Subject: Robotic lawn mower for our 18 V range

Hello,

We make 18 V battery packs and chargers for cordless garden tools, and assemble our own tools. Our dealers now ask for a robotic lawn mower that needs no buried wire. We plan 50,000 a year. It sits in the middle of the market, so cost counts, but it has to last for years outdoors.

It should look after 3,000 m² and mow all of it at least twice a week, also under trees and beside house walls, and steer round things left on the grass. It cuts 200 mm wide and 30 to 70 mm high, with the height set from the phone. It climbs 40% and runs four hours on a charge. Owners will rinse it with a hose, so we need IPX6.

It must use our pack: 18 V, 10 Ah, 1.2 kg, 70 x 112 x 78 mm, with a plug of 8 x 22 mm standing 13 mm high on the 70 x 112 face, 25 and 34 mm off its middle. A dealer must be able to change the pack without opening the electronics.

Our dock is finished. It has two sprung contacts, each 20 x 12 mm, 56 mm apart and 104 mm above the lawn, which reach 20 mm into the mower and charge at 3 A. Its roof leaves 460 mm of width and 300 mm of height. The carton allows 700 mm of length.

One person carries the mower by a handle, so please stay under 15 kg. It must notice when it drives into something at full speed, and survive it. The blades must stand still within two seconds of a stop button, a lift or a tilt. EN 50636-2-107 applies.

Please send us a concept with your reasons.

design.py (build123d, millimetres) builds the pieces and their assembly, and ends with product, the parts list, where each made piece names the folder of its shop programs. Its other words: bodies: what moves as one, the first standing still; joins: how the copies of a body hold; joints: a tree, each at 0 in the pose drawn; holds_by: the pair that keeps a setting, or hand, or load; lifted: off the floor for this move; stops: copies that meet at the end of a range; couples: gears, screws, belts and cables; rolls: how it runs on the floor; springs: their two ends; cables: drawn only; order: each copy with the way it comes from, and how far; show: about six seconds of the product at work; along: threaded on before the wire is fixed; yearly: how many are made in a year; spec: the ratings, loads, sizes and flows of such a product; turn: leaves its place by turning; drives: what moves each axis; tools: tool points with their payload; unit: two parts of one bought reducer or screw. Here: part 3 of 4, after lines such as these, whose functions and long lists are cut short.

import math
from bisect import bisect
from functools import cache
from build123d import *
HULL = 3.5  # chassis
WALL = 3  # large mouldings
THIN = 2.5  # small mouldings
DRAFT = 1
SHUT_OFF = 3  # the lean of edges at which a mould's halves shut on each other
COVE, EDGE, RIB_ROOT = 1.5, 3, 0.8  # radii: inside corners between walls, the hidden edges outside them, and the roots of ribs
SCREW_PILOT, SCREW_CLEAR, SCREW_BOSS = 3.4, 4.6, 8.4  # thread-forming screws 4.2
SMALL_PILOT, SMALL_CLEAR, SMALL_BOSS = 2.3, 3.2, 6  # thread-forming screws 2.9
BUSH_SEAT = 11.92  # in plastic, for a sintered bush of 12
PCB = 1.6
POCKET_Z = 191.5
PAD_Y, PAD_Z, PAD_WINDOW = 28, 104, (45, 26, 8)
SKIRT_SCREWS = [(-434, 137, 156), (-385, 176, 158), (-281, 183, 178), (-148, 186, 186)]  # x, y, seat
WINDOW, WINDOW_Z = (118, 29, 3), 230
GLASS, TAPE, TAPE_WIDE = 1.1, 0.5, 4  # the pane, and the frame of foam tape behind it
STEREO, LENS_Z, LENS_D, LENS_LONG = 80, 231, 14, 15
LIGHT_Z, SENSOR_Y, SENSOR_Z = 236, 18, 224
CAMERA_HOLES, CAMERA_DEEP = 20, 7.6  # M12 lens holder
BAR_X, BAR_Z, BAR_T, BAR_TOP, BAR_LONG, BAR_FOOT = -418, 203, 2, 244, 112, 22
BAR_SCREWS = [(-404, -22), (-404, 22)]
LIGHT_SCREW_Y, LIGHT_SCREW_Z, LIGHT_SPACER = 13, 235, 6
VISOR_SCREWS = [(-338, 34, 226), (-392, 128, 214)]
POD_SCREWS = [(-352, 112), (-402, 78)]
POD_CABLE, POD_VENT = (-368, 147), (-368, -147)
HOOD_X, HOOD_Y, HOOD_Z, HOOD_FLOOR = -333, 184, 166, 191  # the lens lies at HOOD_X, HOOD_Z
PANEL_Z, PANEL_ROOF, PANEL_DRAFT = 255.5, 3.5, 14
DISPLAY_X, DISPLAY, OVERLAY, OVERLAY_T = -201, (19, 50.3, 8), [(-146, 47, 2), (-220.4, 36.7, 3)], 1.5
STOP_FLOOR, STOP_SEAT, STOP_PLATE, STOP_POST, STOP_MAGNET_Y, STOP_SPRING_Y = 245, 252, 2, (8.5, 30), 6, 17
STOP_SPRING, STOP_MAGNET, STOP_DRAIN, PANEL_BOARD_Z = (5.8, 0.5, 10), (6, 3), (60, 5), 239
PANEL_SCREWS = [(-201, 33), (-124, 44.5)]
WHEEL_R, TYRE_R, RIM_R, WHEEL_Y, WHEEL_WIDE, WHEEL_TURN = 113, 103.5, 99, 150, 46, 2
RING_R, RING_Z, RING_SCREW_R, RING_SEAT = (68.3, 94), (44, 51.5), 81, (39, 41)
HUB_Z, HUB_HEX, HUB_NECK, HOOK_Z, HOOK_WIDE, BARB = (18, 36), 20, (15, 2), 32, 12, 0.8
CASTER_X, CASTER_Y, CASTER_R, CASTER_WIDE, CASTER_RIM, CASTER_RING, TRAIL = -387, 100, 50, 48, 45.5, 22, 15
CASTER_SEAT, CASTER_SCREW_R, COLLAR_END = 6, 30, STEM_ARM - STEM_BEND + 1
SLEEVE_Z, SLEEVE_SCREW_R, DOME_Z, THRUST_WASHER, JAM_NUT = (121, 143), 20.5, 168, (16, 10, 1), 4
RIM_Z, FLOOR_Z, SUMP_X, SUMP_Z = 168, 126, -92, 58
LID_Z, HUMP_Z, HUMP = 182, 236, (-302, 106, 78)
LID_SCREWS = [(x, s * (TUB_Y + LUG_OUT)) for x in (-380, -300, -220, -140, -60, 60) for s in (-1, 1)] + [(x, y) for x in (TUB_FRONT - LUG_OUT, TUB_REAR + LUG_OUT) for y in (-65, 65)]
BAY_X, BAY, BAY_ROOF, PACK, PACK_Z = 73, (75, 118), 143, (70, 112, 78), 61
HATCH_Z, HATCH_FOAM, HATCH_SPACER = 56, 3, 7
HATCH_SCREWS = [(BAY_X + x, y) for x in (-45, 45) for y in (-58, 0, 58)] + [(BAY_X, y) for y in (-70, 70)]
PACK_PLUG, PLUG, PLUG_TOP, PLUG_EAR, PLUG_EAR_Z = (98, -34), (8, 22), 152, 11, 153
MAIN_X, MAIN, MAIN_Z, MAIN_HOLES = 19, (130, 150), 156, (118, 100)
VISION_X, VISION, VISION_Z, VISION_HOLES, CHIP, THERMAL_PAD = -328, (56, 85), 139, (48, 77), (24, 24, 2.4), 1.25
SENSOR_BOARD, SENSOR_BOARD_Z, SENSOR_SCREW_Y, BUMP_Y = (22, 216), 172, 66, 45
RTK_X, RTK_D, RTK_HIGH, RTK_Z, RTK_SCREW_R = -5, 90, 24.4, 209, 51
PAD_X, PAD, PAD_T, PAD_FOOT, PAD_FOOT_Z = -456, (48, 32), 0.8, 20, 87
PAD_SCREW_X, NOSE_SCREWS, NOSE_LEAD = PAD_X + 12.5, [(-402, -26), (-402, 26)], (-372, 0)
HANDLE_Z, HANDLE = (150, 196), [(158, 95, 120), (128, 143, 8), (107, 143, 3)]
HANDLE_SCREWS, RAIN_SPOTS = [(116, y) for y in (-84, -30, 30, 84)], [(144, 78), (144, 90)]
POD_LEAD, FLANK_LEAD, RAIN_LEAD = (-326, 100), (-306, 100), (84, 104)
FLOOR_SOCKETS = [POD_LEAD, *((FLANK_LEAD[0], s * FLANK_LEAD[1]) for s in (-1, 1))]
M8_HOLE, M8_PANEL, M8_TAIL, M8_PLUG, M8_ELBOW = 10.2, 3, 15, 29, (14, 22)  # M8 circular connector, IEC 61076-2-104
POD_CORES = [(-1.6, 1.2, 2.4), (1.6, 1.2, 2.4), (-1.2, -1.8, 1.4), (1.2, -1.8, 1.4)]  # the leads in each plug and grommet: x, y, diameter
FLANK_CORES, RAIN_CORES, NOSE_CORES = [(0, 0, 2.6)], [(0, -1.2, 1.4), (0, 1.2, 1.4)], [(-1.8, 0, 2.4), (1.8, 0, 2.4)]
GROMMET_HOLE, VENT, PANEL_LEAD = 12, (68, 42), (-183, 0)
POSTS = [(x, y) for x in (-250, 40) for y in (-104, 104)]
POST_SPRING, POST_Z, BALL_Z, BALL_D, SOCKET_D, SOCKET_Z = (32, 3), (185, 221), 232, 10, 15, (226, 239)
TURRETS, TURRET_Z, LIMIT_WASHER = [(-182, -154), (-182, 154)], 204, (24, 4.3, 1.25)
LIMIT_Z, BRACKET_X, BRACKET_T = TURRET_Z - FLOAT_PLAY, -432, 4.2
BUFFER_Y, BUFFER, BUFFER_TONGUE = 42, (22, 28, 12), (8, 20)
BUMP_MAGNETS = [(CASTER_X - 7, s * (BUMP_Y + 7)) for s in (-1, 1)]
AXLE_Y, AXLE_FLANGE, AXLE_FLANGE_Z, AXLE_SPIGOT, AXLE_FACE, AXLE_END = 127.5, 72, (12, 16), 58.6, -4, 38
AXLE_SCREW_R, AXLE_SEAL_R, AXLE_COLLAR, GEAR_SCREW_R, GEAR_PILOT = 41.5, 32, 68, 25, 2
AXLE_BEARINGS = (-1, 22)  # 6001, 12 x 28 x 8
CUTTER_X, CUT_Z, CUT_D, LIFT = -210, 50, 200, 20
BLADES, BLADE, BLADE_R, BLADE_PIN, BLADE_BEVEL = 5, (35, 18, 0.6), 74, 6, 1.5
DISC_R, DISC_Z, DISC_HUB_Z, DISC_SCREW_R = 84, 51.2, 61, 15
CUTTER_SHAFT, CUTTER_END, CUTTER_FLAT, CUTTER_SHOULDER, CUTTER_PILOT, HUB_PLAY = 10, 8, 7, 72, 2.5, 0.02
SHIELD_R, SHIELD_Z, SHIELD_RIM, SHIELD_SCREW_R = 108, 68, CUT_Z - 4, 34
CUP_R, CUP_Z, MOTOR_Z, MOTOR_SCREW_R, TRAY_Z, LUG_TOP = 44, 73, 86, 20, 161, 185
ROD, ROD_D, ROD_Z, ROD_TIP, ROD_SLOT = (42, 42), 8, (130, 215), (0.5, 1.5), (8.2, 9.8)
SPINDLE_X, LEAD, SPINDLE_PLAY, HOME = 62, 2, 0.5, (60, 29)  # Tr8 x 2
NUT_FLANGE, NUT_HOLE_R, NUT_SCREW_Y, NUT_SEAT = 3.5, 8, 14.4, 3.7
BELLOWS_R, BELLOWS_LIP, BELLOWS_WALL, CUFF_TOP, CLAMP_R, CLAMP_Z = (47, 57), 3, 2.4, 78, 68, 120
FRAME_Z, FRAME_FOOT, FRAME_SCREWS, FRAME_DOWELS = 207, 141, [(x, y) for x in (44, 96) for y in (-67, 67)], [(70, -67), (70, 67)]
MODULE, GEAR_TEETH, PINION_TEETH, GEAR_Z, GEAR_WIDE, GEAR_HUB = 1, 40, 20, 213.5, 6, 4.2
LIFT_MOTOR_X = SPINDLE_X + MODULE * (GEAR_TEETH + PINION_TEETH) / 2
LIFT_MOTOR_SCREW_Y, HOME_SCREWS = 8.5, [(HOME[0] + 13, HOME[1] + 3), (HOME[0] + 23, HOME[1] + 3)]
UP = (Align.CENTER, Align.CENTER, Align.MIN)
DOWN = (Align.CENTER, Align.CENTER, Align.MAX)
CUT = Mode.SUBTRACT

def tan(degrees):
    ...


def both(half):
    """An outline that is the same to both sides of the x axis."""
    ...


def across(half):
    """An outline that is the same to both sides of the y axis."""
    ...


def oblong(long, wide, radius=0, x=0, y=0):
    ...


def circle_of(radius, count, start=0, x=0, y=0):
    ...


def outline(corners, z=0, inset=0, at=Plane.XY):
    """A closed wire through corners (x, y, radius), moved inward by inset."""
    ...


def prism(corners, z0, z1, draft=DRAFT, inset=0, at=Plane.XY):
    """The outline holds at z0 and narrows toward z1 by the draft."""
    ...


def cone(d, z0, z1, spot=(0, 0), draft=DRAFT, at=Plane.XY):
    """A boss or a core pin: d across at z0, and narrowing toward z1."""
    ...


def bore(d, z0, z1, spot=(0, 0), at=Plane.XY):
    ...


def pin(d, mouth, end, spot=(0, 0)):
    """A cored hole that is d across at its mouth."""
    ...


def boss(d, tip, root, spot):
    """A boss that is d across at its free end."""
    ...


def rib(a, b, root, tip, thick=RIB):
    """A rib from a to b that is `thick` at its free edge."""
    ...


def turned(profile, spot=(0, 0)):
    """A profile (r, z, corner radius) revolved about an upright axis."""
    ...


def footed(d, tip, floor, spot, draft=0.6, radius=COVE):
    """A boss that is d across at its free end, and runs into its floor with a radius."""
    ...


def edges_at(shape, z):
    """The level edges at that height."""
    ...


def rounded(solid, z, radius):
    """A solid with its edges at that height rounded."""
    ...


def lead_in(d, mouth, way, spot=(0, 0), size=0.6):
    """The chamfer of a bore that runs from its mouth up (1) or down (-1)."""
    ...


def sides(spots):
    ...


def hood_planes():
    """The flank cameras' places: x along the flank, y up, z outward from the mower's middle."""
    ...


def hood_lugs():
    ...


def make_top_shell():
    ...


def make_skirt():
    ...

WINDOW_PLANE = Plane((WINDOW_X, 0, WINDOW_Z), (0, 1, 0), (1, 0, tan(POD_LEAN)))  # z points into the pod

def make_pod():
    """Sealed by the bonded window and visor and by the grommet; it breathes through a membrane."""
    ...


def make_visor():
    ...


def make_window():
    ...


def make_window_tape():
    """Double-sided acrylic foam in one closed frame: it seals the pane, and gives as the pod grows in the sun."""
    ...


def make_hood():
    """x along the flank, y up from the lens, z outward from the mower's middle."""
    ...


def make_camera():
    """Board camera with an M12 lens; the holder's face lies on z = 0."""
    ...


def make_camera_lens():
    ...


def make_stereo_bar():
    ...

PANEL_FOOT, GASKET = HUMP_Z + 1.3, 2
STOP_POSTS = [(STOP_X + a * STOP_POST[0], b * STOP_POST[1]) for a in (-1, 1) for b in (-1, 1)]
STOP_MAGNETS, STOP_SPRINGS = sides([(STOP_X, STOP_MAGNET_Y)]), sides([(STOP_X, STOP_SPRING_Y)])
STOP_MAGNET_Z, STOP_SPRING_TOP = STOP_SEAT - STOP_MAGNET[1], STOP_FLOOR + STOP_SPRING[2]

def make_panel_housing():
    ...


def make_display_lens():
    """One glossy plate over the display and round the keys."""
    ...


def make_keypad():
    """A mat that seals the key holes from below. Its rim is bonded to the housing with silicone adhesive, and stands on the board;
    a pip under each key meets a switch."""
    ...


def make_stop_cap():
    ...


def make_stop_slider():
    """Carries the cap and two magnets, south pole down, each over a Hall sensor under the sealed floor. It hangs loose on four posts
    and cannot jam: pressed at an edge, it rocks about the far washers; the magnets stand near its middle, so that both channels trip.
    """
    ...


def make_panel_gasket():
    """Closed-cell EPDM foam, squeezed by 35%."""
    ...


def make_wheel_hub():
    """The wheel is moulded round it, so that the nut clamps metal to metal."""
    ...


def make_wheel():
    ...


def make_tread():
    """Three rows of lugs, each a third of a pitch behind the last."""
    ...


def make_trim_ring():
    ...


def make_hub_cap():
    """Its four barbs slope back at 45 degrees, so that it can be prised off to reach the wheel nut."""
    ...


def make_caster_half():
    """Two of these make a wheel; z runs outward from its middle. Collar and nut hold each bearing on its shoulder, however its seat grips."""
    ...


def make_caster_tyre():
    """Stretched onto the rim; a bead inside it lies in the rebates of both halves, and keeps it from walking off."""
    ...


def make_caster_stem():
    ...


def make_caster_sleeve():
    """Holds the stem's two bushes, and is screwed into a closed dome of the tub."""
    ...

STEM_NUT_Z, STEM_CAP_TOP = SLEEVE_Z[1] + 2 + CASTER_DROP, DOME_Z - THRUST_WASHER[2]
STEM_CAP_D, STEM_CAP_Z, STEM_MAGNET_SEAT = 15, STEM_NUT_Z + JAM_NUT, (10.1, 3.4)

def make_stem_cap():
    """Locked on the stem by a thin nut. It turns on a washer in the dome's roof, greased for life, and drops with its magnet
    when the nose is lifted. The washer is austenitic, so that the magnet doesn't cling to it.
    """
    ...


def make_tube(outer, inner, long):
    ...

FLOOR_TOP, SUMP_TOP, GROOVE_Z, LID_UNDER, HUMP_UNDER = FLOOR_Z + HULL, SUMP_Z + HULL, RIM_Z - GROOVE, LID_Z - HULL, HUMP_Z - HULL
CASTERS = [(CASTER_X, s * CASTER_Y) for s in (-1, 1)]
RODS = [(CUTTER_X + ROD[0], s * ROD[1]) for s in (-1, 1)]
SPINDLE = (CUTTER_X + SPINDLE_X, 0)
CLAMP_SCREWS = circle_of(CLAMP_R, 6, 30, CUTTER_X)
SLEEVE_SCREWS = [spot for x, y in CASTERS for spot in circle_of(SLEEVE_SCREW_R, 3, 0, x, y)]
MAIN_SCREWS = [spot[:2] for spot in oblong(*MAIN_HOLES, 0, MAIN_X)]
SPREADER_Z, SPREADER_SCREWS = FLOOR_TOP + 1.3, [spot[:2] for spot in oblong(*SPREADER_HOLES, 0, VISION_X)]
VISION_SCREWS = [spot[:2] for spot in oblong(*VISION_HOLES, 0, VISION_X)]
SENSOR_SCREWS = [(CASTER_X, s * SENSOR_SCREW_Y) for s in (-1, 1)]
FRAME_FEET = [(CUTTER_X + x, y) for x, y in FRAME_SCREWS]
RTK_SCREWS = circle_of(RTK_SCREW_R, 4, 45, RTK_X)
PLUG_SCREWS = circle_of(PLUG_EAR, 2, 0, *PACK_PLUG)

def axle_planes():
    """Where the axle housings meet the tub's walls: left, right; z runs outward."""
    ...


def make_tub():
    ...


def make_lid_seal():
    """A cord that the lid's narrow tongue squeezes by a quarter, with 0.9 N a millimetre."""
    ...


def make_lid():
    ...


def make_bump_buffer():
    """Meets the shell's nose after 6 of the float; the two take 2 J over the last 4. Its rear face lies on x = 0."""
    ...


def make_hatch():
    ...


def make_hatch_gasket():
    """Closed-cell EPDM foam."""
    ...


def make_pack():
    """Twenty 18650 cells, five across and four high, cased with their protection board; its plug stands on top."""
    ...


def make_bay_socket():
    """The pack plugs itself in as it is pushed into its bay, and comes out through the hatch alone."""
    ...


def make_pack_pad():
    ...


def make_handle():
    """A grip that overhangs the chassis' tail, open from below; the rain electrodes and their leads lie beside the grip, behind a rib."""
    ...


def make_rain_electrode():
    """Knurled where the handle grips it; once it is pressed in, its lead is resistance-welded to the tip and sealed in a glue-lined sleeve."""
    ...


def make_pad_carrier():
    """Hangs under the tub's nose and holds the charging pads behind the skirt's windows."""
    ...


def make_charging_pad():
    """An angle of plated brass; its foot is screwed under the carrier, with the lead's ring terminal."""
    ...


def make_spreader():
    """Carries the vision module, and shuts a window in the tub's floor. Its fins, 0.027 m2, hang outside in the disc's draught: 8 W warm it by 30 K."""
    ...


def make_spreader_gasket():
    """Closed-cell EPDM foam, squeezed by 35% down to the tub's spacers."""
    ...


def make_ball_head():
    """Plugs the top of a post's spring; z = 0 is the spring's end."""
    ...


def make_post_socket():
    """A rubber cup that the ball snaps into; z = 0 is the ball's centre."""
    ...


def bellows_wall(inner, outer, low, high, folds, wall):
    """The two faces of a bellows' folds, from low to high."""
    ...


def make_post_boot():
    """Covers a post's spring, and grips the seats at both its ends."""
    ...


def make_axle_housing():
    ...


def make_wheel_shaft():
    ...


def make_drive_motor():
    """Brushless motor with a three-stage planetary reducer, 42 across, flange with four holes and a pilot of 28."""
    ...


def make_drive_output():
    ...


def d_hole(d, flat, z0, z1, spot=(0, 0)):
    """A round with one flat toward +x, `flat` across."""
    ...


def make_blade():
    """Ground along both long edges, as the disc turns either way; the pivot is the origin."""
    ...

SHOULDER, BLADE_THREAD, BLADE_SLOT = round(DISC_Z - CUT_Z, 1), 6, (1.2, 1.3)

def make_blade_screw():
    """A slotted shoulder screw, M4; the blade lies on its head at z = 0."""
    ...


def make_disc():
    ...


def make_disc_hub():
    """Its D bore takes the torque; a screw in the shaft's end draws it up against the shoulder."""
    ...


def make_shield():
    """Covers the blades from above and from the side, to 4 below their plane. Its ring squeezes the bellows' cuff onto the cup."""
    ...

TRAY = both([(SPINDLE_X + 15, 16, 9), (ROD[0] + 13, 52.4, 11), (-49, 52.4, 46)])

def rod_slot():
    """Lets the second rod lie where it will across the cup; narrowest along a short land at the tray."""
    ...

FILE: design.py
def make_cup():
    """Carries the cutter motor by its pilot, in the mouth of the seal's bore. Two bushes on one rod guide it, and a slot on the other keeps it from turning.
    The lift nut is held under the tray by two pins and two washers, and floats 0.45 each way.
    """
    floor, tray, seat, guide = CUP_Z + WALL, TRAY_Z + WALL, BUSH_SEAT / 2, (ROD[0], -ROD[1])
    mouth, nut_screws = CUP_R - WALL + (tray - floor) * tan(0.6), sides([(SPINDLE_X, NUT_SCREW_Y)])
    with BuildPart() as cup:
        add(cone(2 * CUP_R, CUP_Z, TRAY_Z, (0, 0), -0.6))
        add(prism(TRAY, TRAY_Z, TRAY_Z + 14))
        fillet(edges_at(cup, TRAY_Z).filter_by(lambda edge: edge.is_closed), COVE)
        add(rounded(prism(TRAY, tray, TRAY_Z + 14, -DRAFT, THIN), tray, COVE), mode=CUT)
        add(rounded(cone(2 * mouth, tray, floor, (0, 0), 0.6), floor, COVE), mode=CUT)
        add([footed(d, LUG_TOP, tray, spot, radius=RIB_ROOT) for d, spot in ((18, guide), (18, ROD), (12, HOME))])
        add([boss(5.6, tip, TRAY_Z, spot) for spot in nut_screws for tip in (TRAY_Z - NUT_SEAT, TRAY_Z + 8)] + [cone(2.6, TRAY_Z, TRAY_Z - 3, spot) for spot in circle_of(NUT_HOLE_R, 2, 0, SPINDLE_X)])
        add([footed(28, MOTOR_Z, floor, (0, 0), radius=RIB_ROOT)] + [footed(9, MOTOR_Z, floor, spot, radius=RIB_ROOT) for spot in circle_of(MOTOR_SCREW_R, 4, 45)] + [footed(SCREW_BOSS, CUP_Z + 14, floor, spot, radius=RIB_ROOT) for spot in circle_of(SHIELD_SCREW_R, 4)])
        holes = [bore(22, floor, MOTOR_Z), bore(22.2, MOTOR_Z - CUTTER_PILOT, MOTOR_Z), lead_in(22.2, MOTOR_Z, -1), bore(CUTTER_SHAFT + 2, CUP_Z, floor), bore(11.2, TRAY_Z, LUG_TOP, (SPINDLE_X, 0)), bore(8.1, LUG_TOP - 3, LUG_TOP, HOME), cone(6.6, LUG_TOP - 3, tray, HOME)]
        holes += [turned([(0, TRAY_Z), (seat, TRAY_Z), (seat, TRAY_Z + 6), (5.6, TRAY_Z + 6), (5.8, LUG_TOP - 6), (seat, LUG_TOP - 6), (seat, LUG_TOP), (0, LUG_TOP)], guide), rod_slot()]
        holes += [cone(4.5, CUP_Z, MOTOR_Z, spot, -0.6) for spot in circle_of(MOTOR_SCREW_R, 4, 45)] + [pin(SCREW_PILOT, CUP_Z, CUP_Z + 12, spot) for spot in circle_of(SHIELD_SCREW_R, 4)]
        add(holes + [pin(SMALL_PILOT, TRAY_Z - NUT_SEAT, TRAY_Z + 6, spot) for spot in nut_screws], mode=CUT)
    return cup.part


def make_bellows():
    """Four folds, 73 long unfolded for the 60 of the lowest cut. The clamp ring squeezes its upper lip by a sixth, and the shield's ring
    the bead in its cuff by as much, all round and without a pull on the shield's screws; the lower lip only keeps the cuff in its place.
    """
    lip, flange, cuff, bead = SHIELD_Z + THIN, FLOOR_Z - BELLOWS_LIP, CUP_R + BELLOWS_WALL, CUP_Z + 2
    inside, outside = bellows_wall(*BELLOWS_R, CUFF_TOP + 1.5, CLAMP_Z - 1, 4, BELLOWS_WALL)
    grip = [(CUP_R - 4.5, lip), (CUP_R - 4.5, CUP_Z), (CUP_R, CUP_Z), (CUP_R, bead - 1.2), (CUP_R - 0.45, bead - 0.4), (CUP_R - 0.45, bead + 0.4), (CUP_R + 0.1, bead + 1.2), (CUP_R + 0.1, CUFF_TOP)]
    with BuildPart() as bellows:
        add(turned([*grip, (CUP_R + 1.5, CUFF_TOP + 1.5), *inside, (BELLOWS_R[0], FLOOR_Z), (CLAMP_R - 6, FLOOR_Z), (CLAMP_R - 6, flange), (outside[-1][0], flange), *outside[::-1], (cuff, CUFF_TOP - 0.8), (cuff, lip)]))
    return bellows.part


def make_clamp_ring():
    with BuildPart() as ring:
        add(turned([(BELLOWS_R[1] + 0.6, CLAMP_Z), (CLAMP_R + 6, CLAMP_Z), (CLAMP_R + 5.9, CLAMP_Z + 3.5), (BELLOWS_R[1] + 0.7, CLAMP_Z + 3.5)]))
        add([boss(SCREW_BOSS, FLOOR_Z, CLAMP_Z + 1, spot) for spot in circle_of(CLAMP_R, 6, 30)])
        with Locations((0, 0, FLOOR_Z)):
            with PolarLocations(CLAMP_R, 6, 30):
                Hole(SCREW_CLEAR / 2, FLOOR_Z - CLAMP_Z)
    return ring.part


FRAME = both([(LIFT_MOTOR_X + 19, 59, 8), (ROD[0] - 14, 59)])


def frame_room():
    """The room under the lift frame, and a doorway for the motor's lead."""
    door = across([(8, FRAME_FOOT - 1), (7, FRAME_FOOT + 20, 4)])
    return [rounded(prism(both([(LIFT_MOTOR_X + 16, 56, 5), (-20, 56, 5)]), FRAME_Z, FRAME_FOOT, -0.7), FRAME_Z, COVE), prism(door, LIFT_MOTOR_X + 14, LIFT_MOTOR_X + 60, 0, at=Plane.YZ)]


def frame_mouth():
    """All before the lift frame's open side, which leans."""
    foot, high = FRAME[1][0], 80
    return prism([(foot, FRAME_FOOT), (foot + high * tan(SHUT_OFF), FRAME_FOOT + high), (-40, FRAME_FOOT + high), (-40, FRAME_FOOT)], -80, 80, 0, at=Plane.XZ)


def make_lift_frame():
    """A hood on two feet, open toward the cup: it holds the rods' upper ends, the lead screw and its motor."""
    top, motor, rods = FRAME_Z + WALL, (LIFT_MOTOR_X, 0), sides([ROD])
    with BuildPart() as frame:
        add(prism(FRAME, top, FRAME_FOOT, -0.7))
        fillet(edges_at(frame, top).sort_by(Axis.X)[1:], COVE + WALL)
        add(prism(oblong(74, 148, 5, 70), FRAME_FOOT, FRAME_FOOT + WALL))
        fillet(edges_at(frame, FRAME_FOOT + WALL).filter_by(Axis.X).sort_by(Axis.Y)[1:3], COVE)
        add([prism(across([(72, FRAME_FOOT + WALL), (58, FRAME_FOOT + 34)]), 0, 120, 0, at=Plane.YZ) & rib((x, -80), (x, 80), FRAME_FOOT, FRAME_FOOT + 35, 1.4) for x in (56, 84)])
        add([*frame_room(), frame_mouth()], mode=CUT)
        add([footed(13.4, ROD_Z[1] + THIN, top, spot) for spot in rods] + [boss(SMALL_BOSS, FRAME_Z - 7, FRAME_Z + 1, spot) for spot in HOME_SCREWS])
        holes = [bore(ROD_D + 0.1, FRAME_Z, ROD_Z[1], spot) for spot in rods] + [bore(9, FRAME_Z, top, (SPINDLE_X, 0)), bore(7.2, FRAME_Z, top, motor)]
        holes += [lead_in(ROD_D + 0.1, FRAME_Z, 1, spot, 1) for spot in rods] + [prism(oblong(4.1, long, 2, *spot), FRAME_FOOT, FRAME_FOOT + WALL, 0) for spot, long in zip(FRAME_DOWELS, (4.1, 5.6))]
        holes += [bore(3.4, FRAME_Z, top, (LIFT_MOTOR_X, s * LIFT_MOTOR_SCREW_Y)) for s in (-1, 1)] + [pin(SMALL_PILOT, top, FRAME_Z - 5, spot) for spot in HOME_SCREWS]
        add(holes + [bore(SCREW_CLEAR, FRAME_FOOT, FRAME_FOOT + WALL, spot) for spot in FRAME_SCREWS], mode=CUT)
    return frame.part


def rod_profile():
    (deep, long), r, end = ROD_TIP, ROD_D / 2, ROD_Z[1] - ROD_Z[0]
    return [(r - deep, 0), (r, long), (r, end - long), (r - deep, end)]


def make_guide_rod():
    with BuildPart() as rod:
        with BuildSketch(Plane.XZ):
            Polygon((0, 0), *rod_profile(), (0, ROD_Z[1] - ROD_Z[0]), align=None)
        revolve(axis=Axis.Z)
    return rod.part


def spur_gear(teeth, shaft):
    """Involute, 20 degrees, with 0.15 of backlash; a tooth points along +x. Cored from above, with a D bore and room for a retainer."""
    pitch = MODULE * teeth / 2
    base, root, tip = pitch * math.cos(math.radians(20)), pitch - 1.25 * MODULE, pitch + MODULE
    involute = lambda r: math.tan(a := math.acos(min(base / r, 1))) - a
    half = lambda r: (math.pi * MODULE / 4 - 0.04) / pitch + involute(pitch) - involute(r)
    spot = lambda r, k, side: (r * math.cos(a := 2 * math.pi * k / teeth + side * half(r)), r * math.sin(a))
    with BuildPart() as gear:
        with BuildSketch():
            with BuildLine():
                for k in range(teeth):
                    ThreePointArc(*(spot(r, k, -1) for r in (root, pitch, tip)))
                    Line(spot(tip, k, -1), spot(tip, k, 1))
                    ThreePointArc(*(spot(r, k, 1) for r in (tip, pitch, root)))
                    Line(spot(root, k, 1), spot(root, k + 1, -1))
            make_face()
        extrude(amount=GEAR_WIDE)
        add(turned([(0, GEAR_HUB), (shaft / 2 + 2.3, GEAR_HUB), (shaft / 2 + 2.4, THIN), (root - 2.4, THIN), (root - 2.3, GEAR_WIDE), (0, GEAR_WIDE)]), mode=CUT)
        add(d_hole(shaft - 0.09, shaft - 0.59, 0, GEAR_WIDE), mode=CUT)
    return gear.part


def make_lift_gear():
    return spur_gear(GEAR_TEETH, 5)


def make_lift_pinion():
    return spur_gear(PINION_TEETH, 4)


def make_retainer(shaft):
    r = shaft / 2
    with BuildPart() as retainer:
        add(turned([(r, 1), (r + 1.6, 0), (5.75, 0), (5.75, 0.25), (r + 1.7, 0.25), (r, 1.3)]))
    return retainer.part


def make_lead_screw():
    """Tr8 x 2, with ends turned to 5 and a flat for the gear. The cutter's weight keeps it on the lower bush, so its end play is no play in the height."""
    with BuildPart() as screw:
        add([bore(4.96, FLOOR_TOP + 0.5, GEAR_Z), bore(8, FLOOR_TOP + 5, FRAME_Z - 2 - SPINDLE_PLAY), d_hole(5, 4.5, GEAR_Z, GEAR_Z + GEAR_WIDE)])
    return screw.part


def make_lead_nut():
    with BuildPart() as nut:
        add([bore(22, TRAY_Z - NUT_FLANGE, TRAY_Z), bore(10.2, TRAY_Z, TRAY_Z + 11.5)])
        add([bore(8.1, TRAY_Z - 4, TRAY_Z + 12), *(bore(3.5, TRAY_Z - 4, TRAY_Z, spot) for spot in circle_of(NUT_HOLE_R, 4))], mode=CUT)
    return nut.part


def make_lift_motor():
    """Gearmotor, 25 across, with a pulse counter; its face lies on z = 0."""
    with BuildPart() as motor:
        add(turned([(2.05, -6), (2.05, 2.5), (3.5, 2.5), (3.5, 0), (12.5, 0), (12.5, -21), (12.2, -21), (12.2, -52), (11, -52), (11, -60), (0, -60), (0, -6)]))
        add([bore(3, -5, 0, (0, s * LIFT_MOTOR_SCREW_Y)) for s in (-1, 1)], mode=CUT)
    return motor.part


def make_lift_output():
    seat = GEAR_Z - FRAME_Z
    with BuildPart() as output:
        add([bore(4, -5.8, seat), d_hole(4, 3.5, seat, seat + GEAR_WIDE)])
    return output.part


def make_cutter_motor():
    """Brushless, 57 across, with its own two bearings and a pilot of 22; its face lies on z = 0 and its shaft points down."""
    with BuildPart() as motor:
        add(turned([(5.1, -CUTTER_PILOT), (10.6, -CUTTER_PILOT), (10.97, 0.4 - CUTTER_PILOT), (10.97, 0), (28.5, 0, 1), (28.5, 8), (28, 8), (28, 48), (28.5, 48), (28.5, 56, 3), (11, 56), (11, 59), (0, 59), (0, 50), (5.1, 50)]))
        add([bore(4, 0, 7, spot) for spot in circle_of(MOTOR_SCREW_R, 4, 45)], mode=CUT)
    return motor.part


CUTTER_TIP, CUTTER_THREAD = DISC_HUB_Z - WALL + 0.5 - MOTOR_Z, 12.5


def make_cutter_shaft():
    """Its D end stops 0.5 short of the hub's face, and is tapped M4."""
    shoulder, end = CUTTER_SHOULDER - MOTOR_Z, CUTTER_TIP
    with BuildPart() as shaft:
        add(turned([(0, end), (CUTTER_END / 2 - 0.6, end), (CUTTER_END / 2, end + 0.6), (CUTTER_END / 2, shoulder), (0, shoulder)]) & d_hole(CUTTER_END + 1, CUTTER_FLAT + 0.5, end, shoulder))
        add(bore(CUTTER_SHAFT, shoulder, 49.8))
        add(bore(4, end, end + CUTTER_THREAD), mode=CUT)
    return shaft.part


# ---------------------------------------------------------------- boards and electric units
def board(corners, holes, d=3.2):
    with BuildPart() as plate:
        with BuildSketch():
            add(Face(outline(corners)))
            with Locations(holes):
                Circle(d / 2, mode=CUT)
        extrude(amount=PCB)
    return plate.part


MAIN_BOARD = oblong(*MAIN, 3), [spot[:2] for spot in oblong(*MAIN_HOLES)]
PANEL_BOARD = both([(-116, 49, 2), (-128, 49, 2), (-214, 37, 2)]), sides(PANEL_SCREWS)
NOSE_BOARD = oblong(*SENSOR_BOARD, 3), [(0, s * SENSOR_SCREW_Y) for s in (-1, 1)]
LIGHT_BOARD = oblong(46, 21, 2, 0, WINDOW_Z - LIGHT_SCREW_Z), [(s * LIGHT_SCREW_Y, 0) for s in (-1, 1)]
SOCKET_SIZES = {"Motor socket": (31.6, 14, 10), "Pack socket": (19.8, 14, 10), "Power socket": (15.8, 14, 10), "Control socket": (19.9, 12, 7), "Signal socket": (17.4, 12, 7), "Sensor socket": (9.9, 12, 7)}  # JST VH and XH, side entry
EDGES = {"left": 180, "right": 0, "front": 90, "rear": -90}
MAIN_SOCKETS = {  # the socket's kind, its edge of the main board, and its place along that edge
    "left drive": ("Motor socket", "left", 14), "right drive": ("Motor socket", "right", 14), "cutter": ("Motor socket", "front", 18),
    "pack": ("Pack socket", "rear", 0), "charger": ("Power socket", "front", 65),
    "lift": ("Signal socket", "front", -10), "nose": ("Signal socket", "left", -37), "vision": ("Signal socket", "right", -37), "panel": ("Control socket", "front", -32), "rtk": ("Signal socket", "rear", 30),
    "home": ("Sensor socket", "front", -64), "rain": ("Sensor socket", "right", 46),
}
VH_SOCKETS = ("Motor socket", "Pack socket", "Power socket")
VH_PITCH, VH_ROW, VH_HOLE, NOSE_SOCKET_Y = 3.96, 13, 1.7, -22  # the row of pins lies VH_ROW from the edge


def socket_place(name):
    """A socket's middle on the main board, and its turn."""
    kind, edge, along = MAIN_SOCKETS[name]
    x, y = (size / 2 - SOCKET_SIZES[kind][1] / 2 for size in MAIN)
    return {"left": (along, -y), "right": (along, y), "front": (-x, along), "rear": (x, along)}[edge], EDGES[edge]


def make_main_board():
    with BuildPart() as plate:
        add(board(*MAIN_BOARD))
        for name, (kind, _, _) in MAIN_SOCKETS.items():
            if kind in VH_SOCKETS:
                (x, y), turn = socket_place(name)
                long, wide, _ = SOCKET_SIZES[kind]
                with Locations(Location((x, y, PCB), turn) * Pos(0, wide / 2 - VH_ROW)):
                    with GridLocations(VH_PITCH, 0, round(long / VH_PITCH), 1):
                        Hole(VH_HOLE / 2, PCB)
    return plate.part


def make_panel_board():
    return board(*PANEL_BOARD)


def make_nose_board():
    return board(*NOSE_BOARD)


def make_light_board():
    return board(*LIGHT_BOARD, 2.2)


def make_block(long, wide, high):
    with BuildPart() as block:
        Box(long, wide, high, align=UP)
    return block.part


def make_socket(long, wide, high):
    """A keyed, latching socket with its plug pushed home from +y."""
    with BuildPart() as socket:
        with Locations((0, -0.15 * wide)):
            Box(long, 0.7 * wide, high, align=UP)
        with Locations((0, 0, 0.8)):
            Box(long - 1.6, wide, high - 1.6, align=UP)
        with Locations((0, 0.2 * wide, high - 0.8)):
            Box(4, 0.4 * wide, 1.6, align=UP)
    return socket.part


def make_vision_module():
    with BuildPart() as module:
        add(board(oblong(*VISION, 3), [spot[:2] for spot in oblong(*VISION_HOLES)]))
        Box(*CHIP, align=DOWN)
        with Locations((0, 0, PCB)):
            with Locations((0, -24), (0, 24)):
                Box(14, 11, 1.2, align=UP)
            with Locations([(x, s * (VISION[1] / 2 - 2.5)) for x in (-12, 0, 12) for s in (-1, 1)]):
                Box(9, 5, 3, align=UP)
    return module.part


def make_rtk_unit():
    """Satellite antenna with its RTK receiver; the top of its four ears lies on z = 0."""
    with BuildPart() as unit:
        add(turned([(0, -3), (RTK_D / 2, -3), (RTK_D / 2, 8), (RTK_D / 2 - 9, RTK_HIGH - 3, 6), (0, RTK_HIGH - 3)]))
        with Locations((0, 0, -3)):
            with PolarLocations(RTK_SCREW_R - 4, 4, 45):
                Box(16, 9, 3, align=UP)
        add([bore(SMALL_CLEAR, -3, 0, spot) for spot in circle_of(RTK_SCREW_R, 4, 45)], mode=CUT)
    return unit.part


def make_home_sensor():
    middle = (HOME[0] - 5 + HOME_SCREWS[1][0] + 4) / 2
    with BuildPart() as sensor:
        add([prism(oblong(HOME_SCREWS[1][0] + 9 - HOME[0], 13, 1.5, middle, HOME[1] + 1.5), 0, 2.5, 0), prism(oblong(12, 13, 1.5, HOME[0] + 1, HOME[1] + 1.5), 0, 6, 0)])
        add([bore(SMALL_CLEAR, 0, 3, spot) for spot in HOME_SCREWS], mode=CUT)
    return sensor.part


def make_grommet(cores, hole=GROMMET_HOLE, wall=HULL):
    """Comes threaded on its leads, and pushes into its hole from +z, which squeezes it onto each; z = 0 is the wall's far face."""
    r, neck = hole / 2, 1.1 * hole / 2
    with BuildPart() as grommet:
        add(turned([(0, -2.5), (r - 0.5, -2.5), (neck + 0.2, -0.6), (neck + 0.2, 0), (neck, 0), (neck, wall), (r + 2, wall), (r + 2, wall + 1.5, 0.6), (0, wall + 1.5)]))
        add([bore(d, -2.5, wall + 1.5, (x, y)) for x, y, d in cores], mode=CUT)
    return grommet.part


def make_lid_socket():
    """Its flange stands on z = 0, over a rubber ring of its own."""
    with BuildPart() as socket:
        add(turned([(0, -4), (4, -4), (4, 3), (6.1, 3), (6.5, 2.6), (6.5, 0), (5, 0), (5, 3 - M8_TAIL), (3.6, 3 - M8_TAIL), (3.6, -M8_TAIL), (0, -M8_TAIL)]))
    return socket.part


def make_socket_nut():
    with BuildPart() as nut:
        with BuildSketch():
            RegularPolygon(6, 6, major_radius=False)
            Circle(5, mode=CUT)
        extrude(amount=-2.5)
    return nut.part


PLUG_RING = [(0, -3.5), (3.6, -3.5), (4, -3.1), (4, 3), (5, 3), (5, 7.5), (4.4, 7.5), (4.4, 8), (4.8, 8)]


def make_rain_plug():
    """Moulded onto its leads, and screwed into the socket by a knurled ring."""
    with BuildPart() as plug:
        add(turned([*PLUG_RING, (4.8, M8_PLUG - 7), (4, M8_PLUG), (0, M8_PLUG)]))
    return plug.part


def make_camera_plug():
    """The same, angled; its leads leave along +x."""
    high, reach = M8_ELBOW
    with BuildPart() as plug:
        add(turned([*PLUG_RING, (4.8, high + 5, 1.5), (0, high + 5)]))
        add(cone(8.8, 0, reach, (0, high), 1, Plane.YZ))
    return plug.part


def make_ring_terminal():
    with BuildPart() as terminal:
        with BuildSketch():
            Circle(3)
            with Locations((5, 0)):
                Rectangle(6, 3.4)
            Circle(1.6, mode=CUT)
        extrude(amount=-0.7)
        add(bore(3.6, 8, 17, (0, -1.8), Plane.YZ))
        add(bore(2.5, 12, 17, (0, -1.8), Plane.YZ), mode=CUT)
        add(prism(oblong(2, 3, 0, 8), -1.2, -0.1, 0))
    return terminal.part


# ---------------------------------------------------------------- standard parts
def make_screw(d, long, head, high, point=0):
    """A pan head with a cross recess; with a point, a thread-forming screw."""
    tip = [(0.1 * d, -long), (d / 2, point - long)] if point else [(0.39 * d, -long), (d / 2, 0.12 * d - long)]
    with BuildPart() as screw:
        with BuildSketch(Plane.XZ):
            Polygon((0, -long), *tip, (d / 2, 0), (head / 2, 0), (head / 2, 0.55 * high), (0.32 * head, high), (0, high), align=None)
        revolve(axis=Axis.Z)
        with Locations((0, 0, high)):
            Box(0.5 * head, 0.12 * head, 0.55 * high, align=DOWN, mode=CUT)
            Box(0.12 * head, 0.5 * head, 0.55 * high, align=DOWN, mode=CUT)
    return screw.part


def make_socket_screw(d, long, head, high, key):
    with BuildPart() as screw:
        Cylinder(d / 2, long, align=DOWN)
        if high:
            Cylinder(head / 2, high, align=UP)
        with BuildSketch(Plane.XY.offset(high)):
            RegularPolygon(key / 2, 6, major_radius=False)
        extrude(amount=-d / 2, mode=CUT)
    return screw.part


def make_insert():
    with BuildPart() as insert:
        Cylinder(2.5, 6, align=DOWN)
        Cylinder(2, 6, align=DOWN, mode=CUT)
    return insert.part


def make_lock_nut():
    with BuildPart() as nut:
        with BuildSketch():
            RegularPolygon(6.5, 6, major_radius=False)
        extrude(amount=6.8)
        Cylinder(6, 9.2, align=UP)
        Cylinder(4, 9.2, align=UP, mode=CUT)
    return nut.part


def make_thin_nut():
    with BuildPart() as nut:
        with BuildSketch():
            RegularPolygon(6.5, 6, major_radius=False)
            Circle(4, mode=CUT)
        extrude(amount=JAM_NUT)
    return nut.part


def make_bush(shaft, outer, long, flange):
    """Flanged sintered bush; the flange stands on z = 0."""
    with BuildPart() as bush:
        add(turned([(shaft / 2 + 0.02, 1.6), (shaft / 2 + 0.42, 2), (flange / 2, 2), (flange / 2, 0), (outer / 2, 0), (outer / 2, 2.4 - long), (outer / 2 - 0.4, 2 - long), (shaft / 2 + 0.42, 2 - long), (shaft / 2 + 0.02, 2.4 - long)]))
    return bush.part


def make_shaft_seal(shaft, outer, wide=7):
    """The air side lies on z = 0."""
    r, h = shaft / 2, (outer - shaft) / 2
    ring = [(0.93, 0), (1, 0.1), (1, 0.9), (0.93, 1), (0.76, 1), (0.72, 0.95), (0.72, 0.28)]
    lip = [(0.3, 0.28), (0.25, 0.42), (0.3, 0.56), (0.3, 0.76), (0.36, 0.8), (0.36, 0.88), (0.3, 0.95), (0.23, 0.95), (0, 0.72), (0.205, 0.28), (0.22, 0)]
    with BuildPart() as seal:
        add(turned([(r + a * h, b * wide) for a, b in ring] + [(r + a * wide, b * wide) for a, b in lip]))
    return seal.part


def make_wave_spring():
    """Pressed from 2.5 to 1 between the gearmotor's pilot and the inner bearing's outer ring."""
    return make_tube(27.5, 21, AXLE_BEARINGS[0] - AXLE_FACE - GEAR_PILOT)


def make_o_ring():
    with BuildPart() as ring:
        Torus(AXLE_SEAL_R, 1)
    return ring.part


def make_round(d, high):
    with BuildPart() as disc:
        Cylinder(d / 2, high, align=UP)
    return disc.part


def make_post_spring():
    return make_tube(POST_SPRING[0], POST_SPRING[0] - 2 * POST_SPRING[1], POST_Z[1] - POST_Z[0])


def make_stop_spring():
    return make_tube(STOP_SPRING[0], STOP_SPRING[0] - 2 * STOP_SPRING[1], STOP_SPRING[2])


# ---------------------------------------------------------------- places
FLIP = Rot(180, 0, 0)
CUTTER = Pos(CUTTER_X, 0, 0)
AXLES = [place.location for place in axle_planes()]
TURNED = [Pos(0, s * AXLE_Y, WHEEL_R) * Rot(0, WHEEL_TURN, 0) * Rot(-s * 90, 0, 0) for s in (-1, 1)]
WHEELS = [place * Pos(0, 0, WHEEL_Y - AXLE_Y) for place in TURNED]
CASTER_WHEELS = [Location((x + TRAIL, y, CASTER_R), (90, 0, 0)) for x, y in CASTERS]  # z points to the axle's free end
HALVES = [place * turn for place in CASTER_WHEELS for turn in (Rot(), Rot(180, 0, 90))]
HOODS = [place.location for place in hood_planes()]
CAMERAS = [Plane((BAR_X, s * STEREO / 2, LENS_Z), (0, -1, 0), (-1, 0, 0)).location for s in (-1, 1)] + [place * Pos(0, 0, HOOD_FLOOR + 0.5 - LENS_LONG) for place in HOODS]
LIGHT = Plane((BAR_X - BAR_T - LIGHT_SPACER, 0, LIGHT_SCREW_Z), (0, -1, 0), (-1, 0, 0)).location
BLADE_PLACES = [CUTTER * Rot(0, 0, 360 * k / BLADES) * Pos(BLADE_R, 0, CUT_Z) for k in range(BLADES)]
PINION = Pos(CUTTER_X + LIFT_MOTOR_X, 0, FRAME_Z) * Rot(0, 0, 180 / PINION_TEETH)
MAIN_TOP = MAIN_Z + PCB
ELBOWS = [Location((x, y, FLOOR_Z), math.copysign(90, y)) * FLIP for x, y in FLOOR_SOCKETS]
NUT_SCREWS = sides([(SPINDLE[0], NUT_SCREW_Y)])


def sockets(kind):
    return [Location((MAIN_X + x, y, MAIN_TOP), turn) for (x, y), turn in (socket_place(name) for name, row in MAIN_SOCKETS.items() if row[0] == kind)]


def down(spots, z=None):
    """Screws that go in from above."""
    return [Pos(spot[0], spot[1], spot[2] if z is None else z) for spot in spots]


def up(spots, z=None, below=0):
    """Screws that go in from below."""
    return [Pos(0, 0, -below) * place * FLIP for place in down(spots, z)]


if __name__ == "__main__":
    screw_16, screw_13 = make_screw(4.2, 16, 8, 3.4, 3.4), make_screw(4.2, 13, 8, 3.4, 3.4)
    small_6, small_9, small_13, small_16, tiny_13 = *(make_screw(2.9, long, 5.5, 2.4, 2.3) for long in (6.5, 9.5, 13, 16)), make_screw(2.2, 13, 4.2, 1.8, 1.8)
    m4_8, m4_12, m4_20, m3_6, m2_10 = *(make_screw(4, long, 8, 3.1) for long in (8, 12, 20)), make_screw(3, 6, 5.6, 2.4), make_screw(2, 10, 4, 1.6)
    cap_screw, lock_nut, bush, small_bush, magnet = make_socket_screw(4, 10, 7, 4, 3), make_lock_nut(), make_bush(8, 12, 8, 16), make_bush(5, 9, 5, 13), make_round(8, 3)
    housing, shaft, motor, output, o_ring, axle_seal = make_axle_housing(), make_wheel_shaft(), make_drive_motor(), make_drive_output(), make_o_ring(), make_shaft_seal(12, 22)
    outer_6001, inner_6001, outer_608, inner_608 = make_tube(28, 17.7, 8), make_tube(17.1, 12, 8), make_tube(22, 13.1, 7), make_tube(12.5, 8, 7)
    wheel, tread, ring, hub_cap, washer = make_wheel(), make_tread(), make_trim_ring(), make_hub_cap(), make_tube(16, 8.4, 1.6)
    half, tyre, stem, sleeve, stem_cap, spacer, collar, stem_magnet = make_caster_half(), make_caster_tyre(), make_caster_stem(), make_caster_sleeve(), make_stem_cap(), make_tube(12, 8.2, 2 * CASTER_SEAT), make_tube(12, 8.2, COLLAR_END - CASTER_SEAT - 7), make_round(10, 3)
    blade, blade_screw, insert, rod = make_blade(), make_blade_screw(), make_insert(), make_guide_rod()
    hood, camera, lens, light_spacer, light_sensor = make_hood(), make_camera(), make_camera_lens(), make_tube(4, 2.2, LIGHT_SPACER), make_block(5, 5, 1.2)
    post_spring, boot, ball_head, post_socket, stop_spring, stop_washer = make_post_spring(), make_post_boot(), make_ball_head(), make_post_socket(), make_stop_spring(), make_tube(9, 3.2, 0.8)
    pad, terminal, wave_washer, electrode = make_charging_pad(), make_ring_terminal(), make_tube(7, 3.2, 0.5), make_rain_electrode()

    lid_socket, socket_nut, camera_plug, sealing_washer, stop_magnet = make_lid_socket(), make_socket_nut(), make_camera_plug(), make_tube(9, 4.3, 0.8), make_round(*STOP_MAGNET)
    wheel_hub, bearing_spring, thrust_washer, thin_nut, buffer, limit_washer, vent = make_wheel_hub(), make_wave_spring(), make_tube(*THRUST_WASHER), make_thin_nut(), make_bump_buffer(), make_tube(*LIMIT_WASHER), make_round(14, 0.5)
    socket = {kind: make_socket(*size) for kind, size in SOCKET_SIZES.items()}
    assembly = Compound(children=[
        Pos() * make_tub(),  # Tub-1
        Pos(0, 0, GROOVE_Z) * make_lid_seal(),  # Lid seal-1
        Pos() * make_lid(),  # Lid-1
        *[place * screw_16 for place in down(LID_SCREWS, RIM_Z + WALL)],  # Lid screw
        Pos(*RAIN_LEAD, LID_Z) * lid_socket,  # Lid socket-1
        *[place * lid_socket for place in ELBOWS],  # Floor socket
        *[place * socket_nut for place in down([RAIN_LEAD], LID_Z - M8_PANEL) + up(FLOOR_SOCKETS, FLOOR_TOP)],  # Socket nut
        *[place * camera_plug for place in ELBOWS],  # Camera plug
        Pos(*RAIN_LEAD, LID_Z) * make_rain_plug(),  # Rain plug-1
        *[Pos(BRACKET_X, s * BUFFER_Y, RIM_Z + BRACKET_T / 2) * buffer for s in (-1, 1)],  # Bump buffer
        Pos(*NOSE_LEAD, FLOOR_Z) * make_grommet(NOSE_CORES),  # Nose grommet-1
        *[place * vent for place in (Pos(*VENT, HUMP_Z), Pos(*POD_VENT, POCKET_Z + THIN))],  # Vent membrane
        Pos() * make_handle(),  # Handle-1
        *[place * screw_13 for place in down(HANDLE_SCREWS, LID_Z + WALL)],  # Handle screw
        *[place * electrode for place in down(RAIN_SPOTS, HANDLE_Z[1])],  # Rain electrode
        Pos(BAY_X, 0, PACK_Z) * make_pack(),  # Pack-1
        Pos(*PACK_PLUG) * make_bay_socket(),  # Bay socket-1
        *[place * small_9 for place in down(PLUG_SCREWS, PLUG_EAR_Z + THIN)],  # Bay screw
        Pos(BAY_X - 8, 0, PACK_Z + PACK[2] - 2) * make_pack_pad(),  # Pack pad-1
        Pos(0, 0, (HATCH_Z + SUMP_Z - HATCH_FOAM) / 2) * make_hatch_gasket(),  # Hatch gasket-1
        Pos() * make_hatch(),  # Hatch-1
        *[place * screw_16 for place in up(HATCH_SCREWS, HATCH_Z - WALL)],  # Hatch screw
        Pos() * make_pad_carrier(),  # Pad carrier-1
        *[place * screw_13 for place in up(NOSE_SCREWS, FLOOR_Z - WALL)],  # Carrier screw
        *[Pos(0, s * PAD_Y, 0) * pad for s in (-1, 1)],  # Charging pad
        *[Pos(PAD_SCREW_X, s * PAD_Y, PAD_FOOT_Z) * terminal for s in (-1, 1)],  # Ring terminal
        *[place * wave_washer for place in up(sides([(PAD_SCREW_X, PAD_Y)]), PAD_FOOT_Z - 0.7)],  # Pad washer
        *[place * small_9 for place in up(sides([(PAD_SCREW_X, PAD_Y)]), PAD_FOOT_Z - 1.2)],  # Pad screw
        Pos(MAIN_X, 0, MAIN_Z) * make_main_board(),  # Main board-1
        *[place * small_9 for place in down(MAIN_SCREWS, MAIN_TOP) + down(SENSOR_SCREWS, SENSOR_BOARD_Z + PCB)],  # Board screw
        *[place * socket["Motor socket"] for place in sockets("Motor socket")],  # Motor socket
        *[place * socket["Pack socket"] for place in sockets("Pack socket")],  # Pack socket
        *[place * socket["Power socket"] for place in sockets("Power socket")],  # Power socket
        *[place * socket["Control socket"] for place in sockets("Control socket")],  # Control socket
        *[place * socket["Signal socket"] for place in sockets("Signal socket")],  # Signal socket
        *[place * socket["Sensor socket"] for place in sockets("Sensor socket")],  # Sensor socket
        Pos(CASTER_X, 0, SENSOR_BOARD_Z) * make_nose_board(),  # Nose board-1
        Pos(CASTER_X + SENSOR_BOARD[0] / 2 - 6, NOSE_SOCKET_Y, SENSOR_BOARD_Z) * Rot(0, 0, 90) * FLIP * socket["Signal socket"],  # Nose socket-1
        Pos(VISION_X, 0, VISION_Z) * make_vision_module(),  # Vision module-1
        Pos(VISION_X, 0, VISION_Z - CHIP[2] - THERMAL_PAD) * make_block(*CHIP[:2], THERMAL_PAD),  # Thermal pad-1
        *[place * m3_6 for place in down(VISION_SCREWS, VISION_Z + PCB)],  # Module screw
        Pos(VISION_X, 0, (FLOOR_TOP + SPREADER_Z - GASKET) / 2) * make_spreader_gasket(),  # Spreader gasket-1
        Pos(VISION_X, 0, 0) * make_spreader(),  # Heat spreader-1
        *[place * screw_13 for place in down(SPREADER_SCREWS, SPREADER_Z + WALL)],  # Spreader screw
        Pos(RTK_X, 0, RTK_Z) * make_rtk_unit(),  # RTK unit-1
        *[place * small_9 for place in up(RTK_SCREWS, RTK_Z - 3)],  # RTK screw
        Pos(-228, 0, HUMP_UNDER - 1) * make_block(16, 44, 1),  # Radio antenna-1
        Pos(0, 0, (HUMP_Z + PANEL_FOOT - GASKET) / 2) * make_panel_gasket(),  # Panel gasket-1
        Pos(0, 0, PANEL_BOARD_Z) * make_panel_board(),  # Panel board-1
        Pos(DISPLAY_X, 0, PANEL_BOARD_Z + PCB) * make_block(*DISPLAY),  # Display-1
        Pos(*PANEL_LEAD, PANEL_BOARD_Z - 10) * make_block(5.8, 19.9, 10),  # Panel socket-1
        Pos() * make_keypad(),  # Keypad-1
        Pos() * make_panel_housing(),  # Panel housing-1
        Pos(0, 0, PANEL_Z - OVERLAY_T) * make_display_lens(),  # Display lens-1
        *[place * small_16 for place in up(sides(PANEL_SCREWS), HUMP_UNDER)],  # Panel screw
        *[place * stop_spring for place in down(STOP_SPRINGS, STOP_FLOOR)],  # Stop spring
        Pos() * make_stop_slider(),  # Stop slider-1
        *[place * stop_magnet for place in down(STOP_MAGNETS, STOP_MAGNET_Z)],  # Stop magnet
        *[place * stop_washer for place in down(STOP_POSTS, STOP_SEAT)],  # Stop washer
        *[place * small_6 for place in down(STOP_POSTS, STOP_SEAT + 0.8)],  # Stop screw
        Pos() * make_stop_cap(),  # Stop cap-1
        *[place * housing for place in AXLES],  # Axle housing
        *[place * Pos(0, 0, AXLE_FLANGE_Z[0] + 0.7) * o_ring for place in AXLES],  # Axle O-ring
        *[place * screw * screw_16 for place in AXLES for screw in down(circle_of(AXLE_SCREW_R, 4, 45), AXLE_FLANGE_Z[1])],  # Axle screw
        *[place * Pos(0, 0, AXLE_FACE + GEAR_PILOT) * bearing_spring for place in AXLES],  # Bearing spring
        *[place * motor for place in AXLES],  # Drive motor
        *[place * screw * cap_screw for place in AXLES for screw in up(circle_of(GEAR_SCREW_R, 4), AXLE_FACE - 4)],  # Gearmotor screw
        *[place * output for place in TURNED],  # Drive output
        *[place * Pos(0, 0, z) * outer_6001 for place in AXLES for z in AXLE_BEARINGS],  # Axle bearing outer
        *[place * Pos(0, 0, z) * inner_6001 for place in AXLES for z in AXLE_BEARINGS],  # Axle bearing inner
        *[place * Pos(0, 0, AXLE_END) * FLIP * axle_seal for place in AXLES],  # Axle seal
        *[place * shaft for place in TURNED],  # Wheel shaft
        *[place * wheel_hub for place in WHEELS],  # Wheel hub
        *[place * wheel for place in WHEELS],  # Wheel
        *[place * tread for place in WHEELS],  # Tread
        *[place * ring for place in WHEELS],  # Trim ring
        *[place * screw * small_9 for place in WHEELS for screw in up(circle_of(RING_SCREW_R, 4, 45), RING_SEAT[0])],  # Ring screw
        *[place * Pos(0, 0, HUB_Z[1]) * washer for place in WHEELS],  # Wheel washer
        *[place * Pos(0, 0, HUB_Z[1] + 1.6) * lock_nut for place in WHEELS],  # Wheel nut
        *[place * hub_cap for place in WHEELS],  # Hub cap
        *[Pos(*spot) * sleeve for spot in CASTERS],  # Caster sleeve
        *[place * screw_13 for place in up(SLEEVE_SCREWS, FLOOR_Z - WALL)],  # Sleeve screw
        *[Pos(*spot) * end * bush for spot in CASTERS for end in (Pos(0, 0, SLEEVE_Z[0]) * FLIP, Pos(0, 0, SLEEVE_Z[1]))],  # Stem bush
        *[Pos(*spot) * stem for spot in CASTERS],  # Caster stem
        *[place * thin_nut for place in down(CASTERS, STEM_NUT_Z)],  # Stem nut
        *[Pos(*spot) * stem_cap for spot in CASTERS],  # Stem cap
        *[place * thrust_washer for place in down(CASTERS, STEM_CAP_TOP)],  # Thrust washer
        *[Pos(*spot, STEM_CAP_TOP - STEM_MAGNET_SEAT[1]) * stem_magnet for spot in CASTERS],  # Stem magnet
        *[place * Pos(0, 0, -COLLAR_END) * collar for place in CASTER_WHEELS],  # Caster collar
        *[place * Pos(0, 0, -CASTER_SEAT) * spacer for place in CASTER_WHEELS],  # Caster spacer
        *[place * Pos(0, 0, CASTER_SEAT) * inner_608 for place in HALVES],  # Caster bearing inner
        *[place * Pos(0, 0, CASTER_SEAT) * outer_608 for place in HALVES],  # Caster bearing outer
        *[place * Pos(0, 0, CASTER_SEAT + 7) * lock_nut for place in CASTER_WHEELS],  # Caster nut
        *[place * half for place in HALVES],  # Caster half
        *[place * screw * small_13 for place in HALVES for screw in down(circle_of(CASTER_SCREW_R, 2, 90), THIN)],  # Caster screw
        *[place * tyre for place in CASTER_WHEELS],  # Caster tyre
        *[Pos(*spot, ROD_Z[0]) * rod for spot in RODS],  # Guide rod
        *[place * small_bush for place in (Pos(*SPINDLE, FLOOR_TOP + 3), Pos(*SPINDLE, FRAME_Z) * FLIP)],  # Spindle bush
        CUTTER * make_lift_frame(),  # Lift frame-1
        *[place * screw_13 for place in down(FRAME_FEET, FRAME_FOOT + WALL)],  # Frame screw
        Pos(CUTTER_X + LIFT_MOTOR_X, 0, FRAME_Z) * make_lift_motor(),  # Lift motor-1
        *[CUTTER * place * m3_6 for place in down(sides([(LIFT_MOTOR_X, LIFT_MOTOR_SCREW_Y)]), FRAME_Z + WALL)],  # Lift motor screw
        PINION * make_lift_output(),  # Lift output-1
        PINION * Pos(0, 0, GEAR_Z - FRAME_Z) * make_lift_pinion(),  # Lift pinion-1
        PINION * Pos(0, 0, GEAR_Z - FRAME_Z + GEAR_HUB) * make_retainer(4),  # Pinion retainer-1
        Pos(*SPINDLE, GEAR_Z) * make_lift_gear(),  # Lift gear-1
        Pos(*SPINDLE, GEAR_Z + GEAR_HUB) * make_retainer(5),  # Gear retainer-1
        Pos(*SPINDLE) * make_lead_screw(),  # Lead screw-1
        Pos(*SPINDLE) * make_lead_nut(),  # Lead nut-1
        *[place * stop_washer for place in up(NUT_SCREWS, TRAY_Z - NUT_SEAT)],  # Nut washer
        *[place * small_9 for place in up(NUT_SCREWS, TRAY_Z - NUT_SEAT - 0.8)],  # Nut screw
        Pos(CUTTER_X, 0, FRAME_Z + WALL) * make_home_sensor(),  # Home sensor-1
        *[CUTTER * place * small_9 for place in down(HOME_SCREWS, FRAME_Z + WALL + 2.5)],  # Sensor screw
        CUTTER * make_cup(),  # Cup-1
        CUTTER * Pos(*HOME, LUG_TOP - 3) * magnet,  # Home magnet-1
        *[Pos(*RODS[0]) * end * bush for end in (Pos(0, 0, TRAY_Z) * FLIP, Pos(0, 0, LUG_TOP))],  # Cup bush
        Pos(CUTTER_X, 0, CUP_Z + WALL) * make_shaft_seal(CUTTER_SHAFT, 22),  # Cutter seal-1
        Pos(CUTTER_X, 0, MOTOR_Z) * make_cutter_motor(),  # Cutter motor-1
        *[CUTTER * place * sealing_washer for place in up(circle_of(MOTOR_SCREW_R, 4, 45), CUP_Z)],  # Sealing washer
        *[CUTTER * place * m4_20 for place in up(circle_of(MOTOR_SCREW_R, 4, 45), CUP_Z - 0.8)],  # Cutter screw
        CUTTER * make_bellows(),  # Bellows-1
        CUTTER * make_clamp_ring(),  # Clamp ring-1
        *[place * screw_16 for place in up(CLAMP_SCREWS, CLAMP_Z)],  # Clamp screw
        CUTTER * make_shield(),  # Blade shield-1
        *[CUTTER * place * screw_16 for place in up(circle_of(SHIELD_SCREW_R, 4), SHIELD_Z)],  # Shield screw
        Pos(CUTTER_X, 0, MOTOR_Z) * make_cutter_shaft(),  # Cutter shaft-1
        CUTTER * make_disc_hub(),  # Disc hub-1
        Pos(CUTTER_X, 0, DISC_HUB_Z - WALL - 1) * make_tube(12, 4.3, 1),  # Hub washer-1
        Pos(CUTTER_X, 0, DISC_HUB_Z - WALL - 1) * FLIP * m4_12,  # Hub screw-1
        CUTTER * make_disc(),  # Disc-1
        *[CUTTER * place * m4_8 for place in up(circle_of(DISC_SCREW_R, 3, 60), DISC_HUB_Z - WALL)],  # Disc screw
        *[place * Pos(0, 0, SHOULDER) * FLIP * insert for place in BLADE_PLACES],  # Blade insert
        *[place * blade_screw for place in BLADE_PLACES],  # Blade screw
        *[place * blade for place in BLADE_PLACES],  # Blade
        *[place * post_spring for place in down(POSTS, POST_Z[0])],  # Post spring
        *[place * boot for place in down(POSTS, POST_Z[0])],  # Post boot
        *[place * ball_head for place in down(POSTS, POST_Z[1])],  # Ball head
        *[place * post_socket for place in down(POSTS, BALL_Z)],  # Post socket
        Pos() * make_top_shell(),  # Top shell-1
        *[place * magnet for place in down(BUMP_MAGNETS, POCKET_Z - WALL - 3)],  # Bump magnet
        *[place * limit_washer for place in up(TURRETS, LIMIT_Z)],  # Limit washer
        *[place * screw_16 for place in up(TURRETS, LIMIT_Z - LIMIT_WASHER[2])],  # Limit screw
        Pos() * make_skirt(),  # Skirt-1
        *[place * screw_16 for place in up(sides(SKIRT_SCREWS), below=WALL)],  # Skirt screw
        Pos() * make_pod(),  # Pod-1
        Pos(*POD_CABLE, POCKET_Z + THIN) * FLIP * make_grommet(POD_CORES, wall=THIN),  # Pod grommet-1
        *[place * screw_16 for place in up(sides(POD_SCREWS), POCKET_Z - WALL)],  # Pod screw
        Pos() * make_visor(),  # Visor-1
        *[place * screw_16 for place in up(sides(VISOR_SCREWS), below=WALL)],  # Visor screw
        WINDOW_PLANE.location * Pos(0, 0, GLASS) * make_window_tape(),  # Window tape-1
        WINDOW_PLANE.location * make_window(),  # Window-1
        Pos() * make_stereo_bar(),  # Stereo bar-1
        *[place * small_9 for place in down(BAR_SCREWS, BAR_Z + BAR_T)],  # Bar screw
        *[place * camera for place in CAMERAS],  # Camera
        *[place * lens for place in CAMERAS],  # Camera lens
        *[place * Pos(s * CAMERA_HOLES / 2, 0, -CAMERA_DEEP) * FLIP * m2_10 for place in CAMERAS[:2] for s in (-1, 1)],  # Camera screw
        Plane((BAR_X - BAR_T, 0, SENSOR_Z), (0, 1, 0), (1, 0, 0)).location * make_grommet([(0, 0, 4)], 7, BAR_T),  # Bar grommet-1
        LIGHT * make_light_board(),  # Light board-1
        *[LIGHT * Pos(s * LIGHT_SCREW_Y, 0, -LIGHT_SPACER) * light_spacer for s in (-1, 1)],  # Light spacer
        *[LIGHT * Pos(s * LIGHT_SCREW_Y, 0, PCB) * m2_10 for s in (-1, 1)],  # Light screw
        LIGHT * Pos(0, LIGHT_Z - LIGHT_SCREW_Z, PCB) * make_block(5, 5, 1.6),  # Fill light-1
        *[LIGHT * Pos(s * SENSOR_Y, SENSOR_Z - LIGHT_SCREW_Z, PCB) * light_sensor for s in (-1, 1)],  # Light sensor
        *[place * hood for place in HOODS],  # Camera hood
        *[place * Pos(s * CAMERA_HOLES / 2, 0, -CAMERA_DEEP) * FLIP * tiny_13 for place in CAMERAS[2:] for s in (-1, 1)],  # Flank screw
        *[place * screw_13 for place in up(hood_lugs(), below=WALL)],  # Hood screw
    ])


# ---------------------------------------------------------------- product
def of(name, *numbers):
    return [f"{name}-{k}" for k in numbers]


def every(name, count):
    return of(name, *range(1, count + 1))


def share(name, side, each=1):
    """The copies of the left (0) or right (1) side."""
    return of(name, *range(side * each + 1, (side + 1) * each + 1))


def made(material, finish, **more):
    return {"material": material, "finish": finish, **more}


def unit(name, material, finish, grams, **more):
    return {"bought": name, "material": material, "finish": finish, "grams": grams, **more}


def tapped(d, pitch, spots, z0, z1):
    return [{"male": False, "d": d, "pitch": pitch, "from": [x, y, z0], "to": [x, y, z1]} for x, y in spots]


SILVER, GREY, BLACK, CHASSIS, RUBBER = "#d3d5de paint", "#55565e plastic", "#161618 plastic", "#26272a plastic", "black rubber"
DRIVE = "brushless planetary gear motor 42 mm, 18 V 30 W, 60:1, 52 rpm, 3.5 N m, Hall sensors"
CUTTER_MOTOR = "brushless motor 57 mm, 18 V 80 W, 3000 rpm, 0.25 N m, Hall sensors, stepped shaft with a tapped D end"
LIFT_MOTOR = "gear motor 25 mm, 18 V 3 W, 60:1, 180 rpm, 0.08 N m, encoder"
SCREW_SET = "lead screw Tr8 x 2 x 90 with machined ends and flanged brass nut"
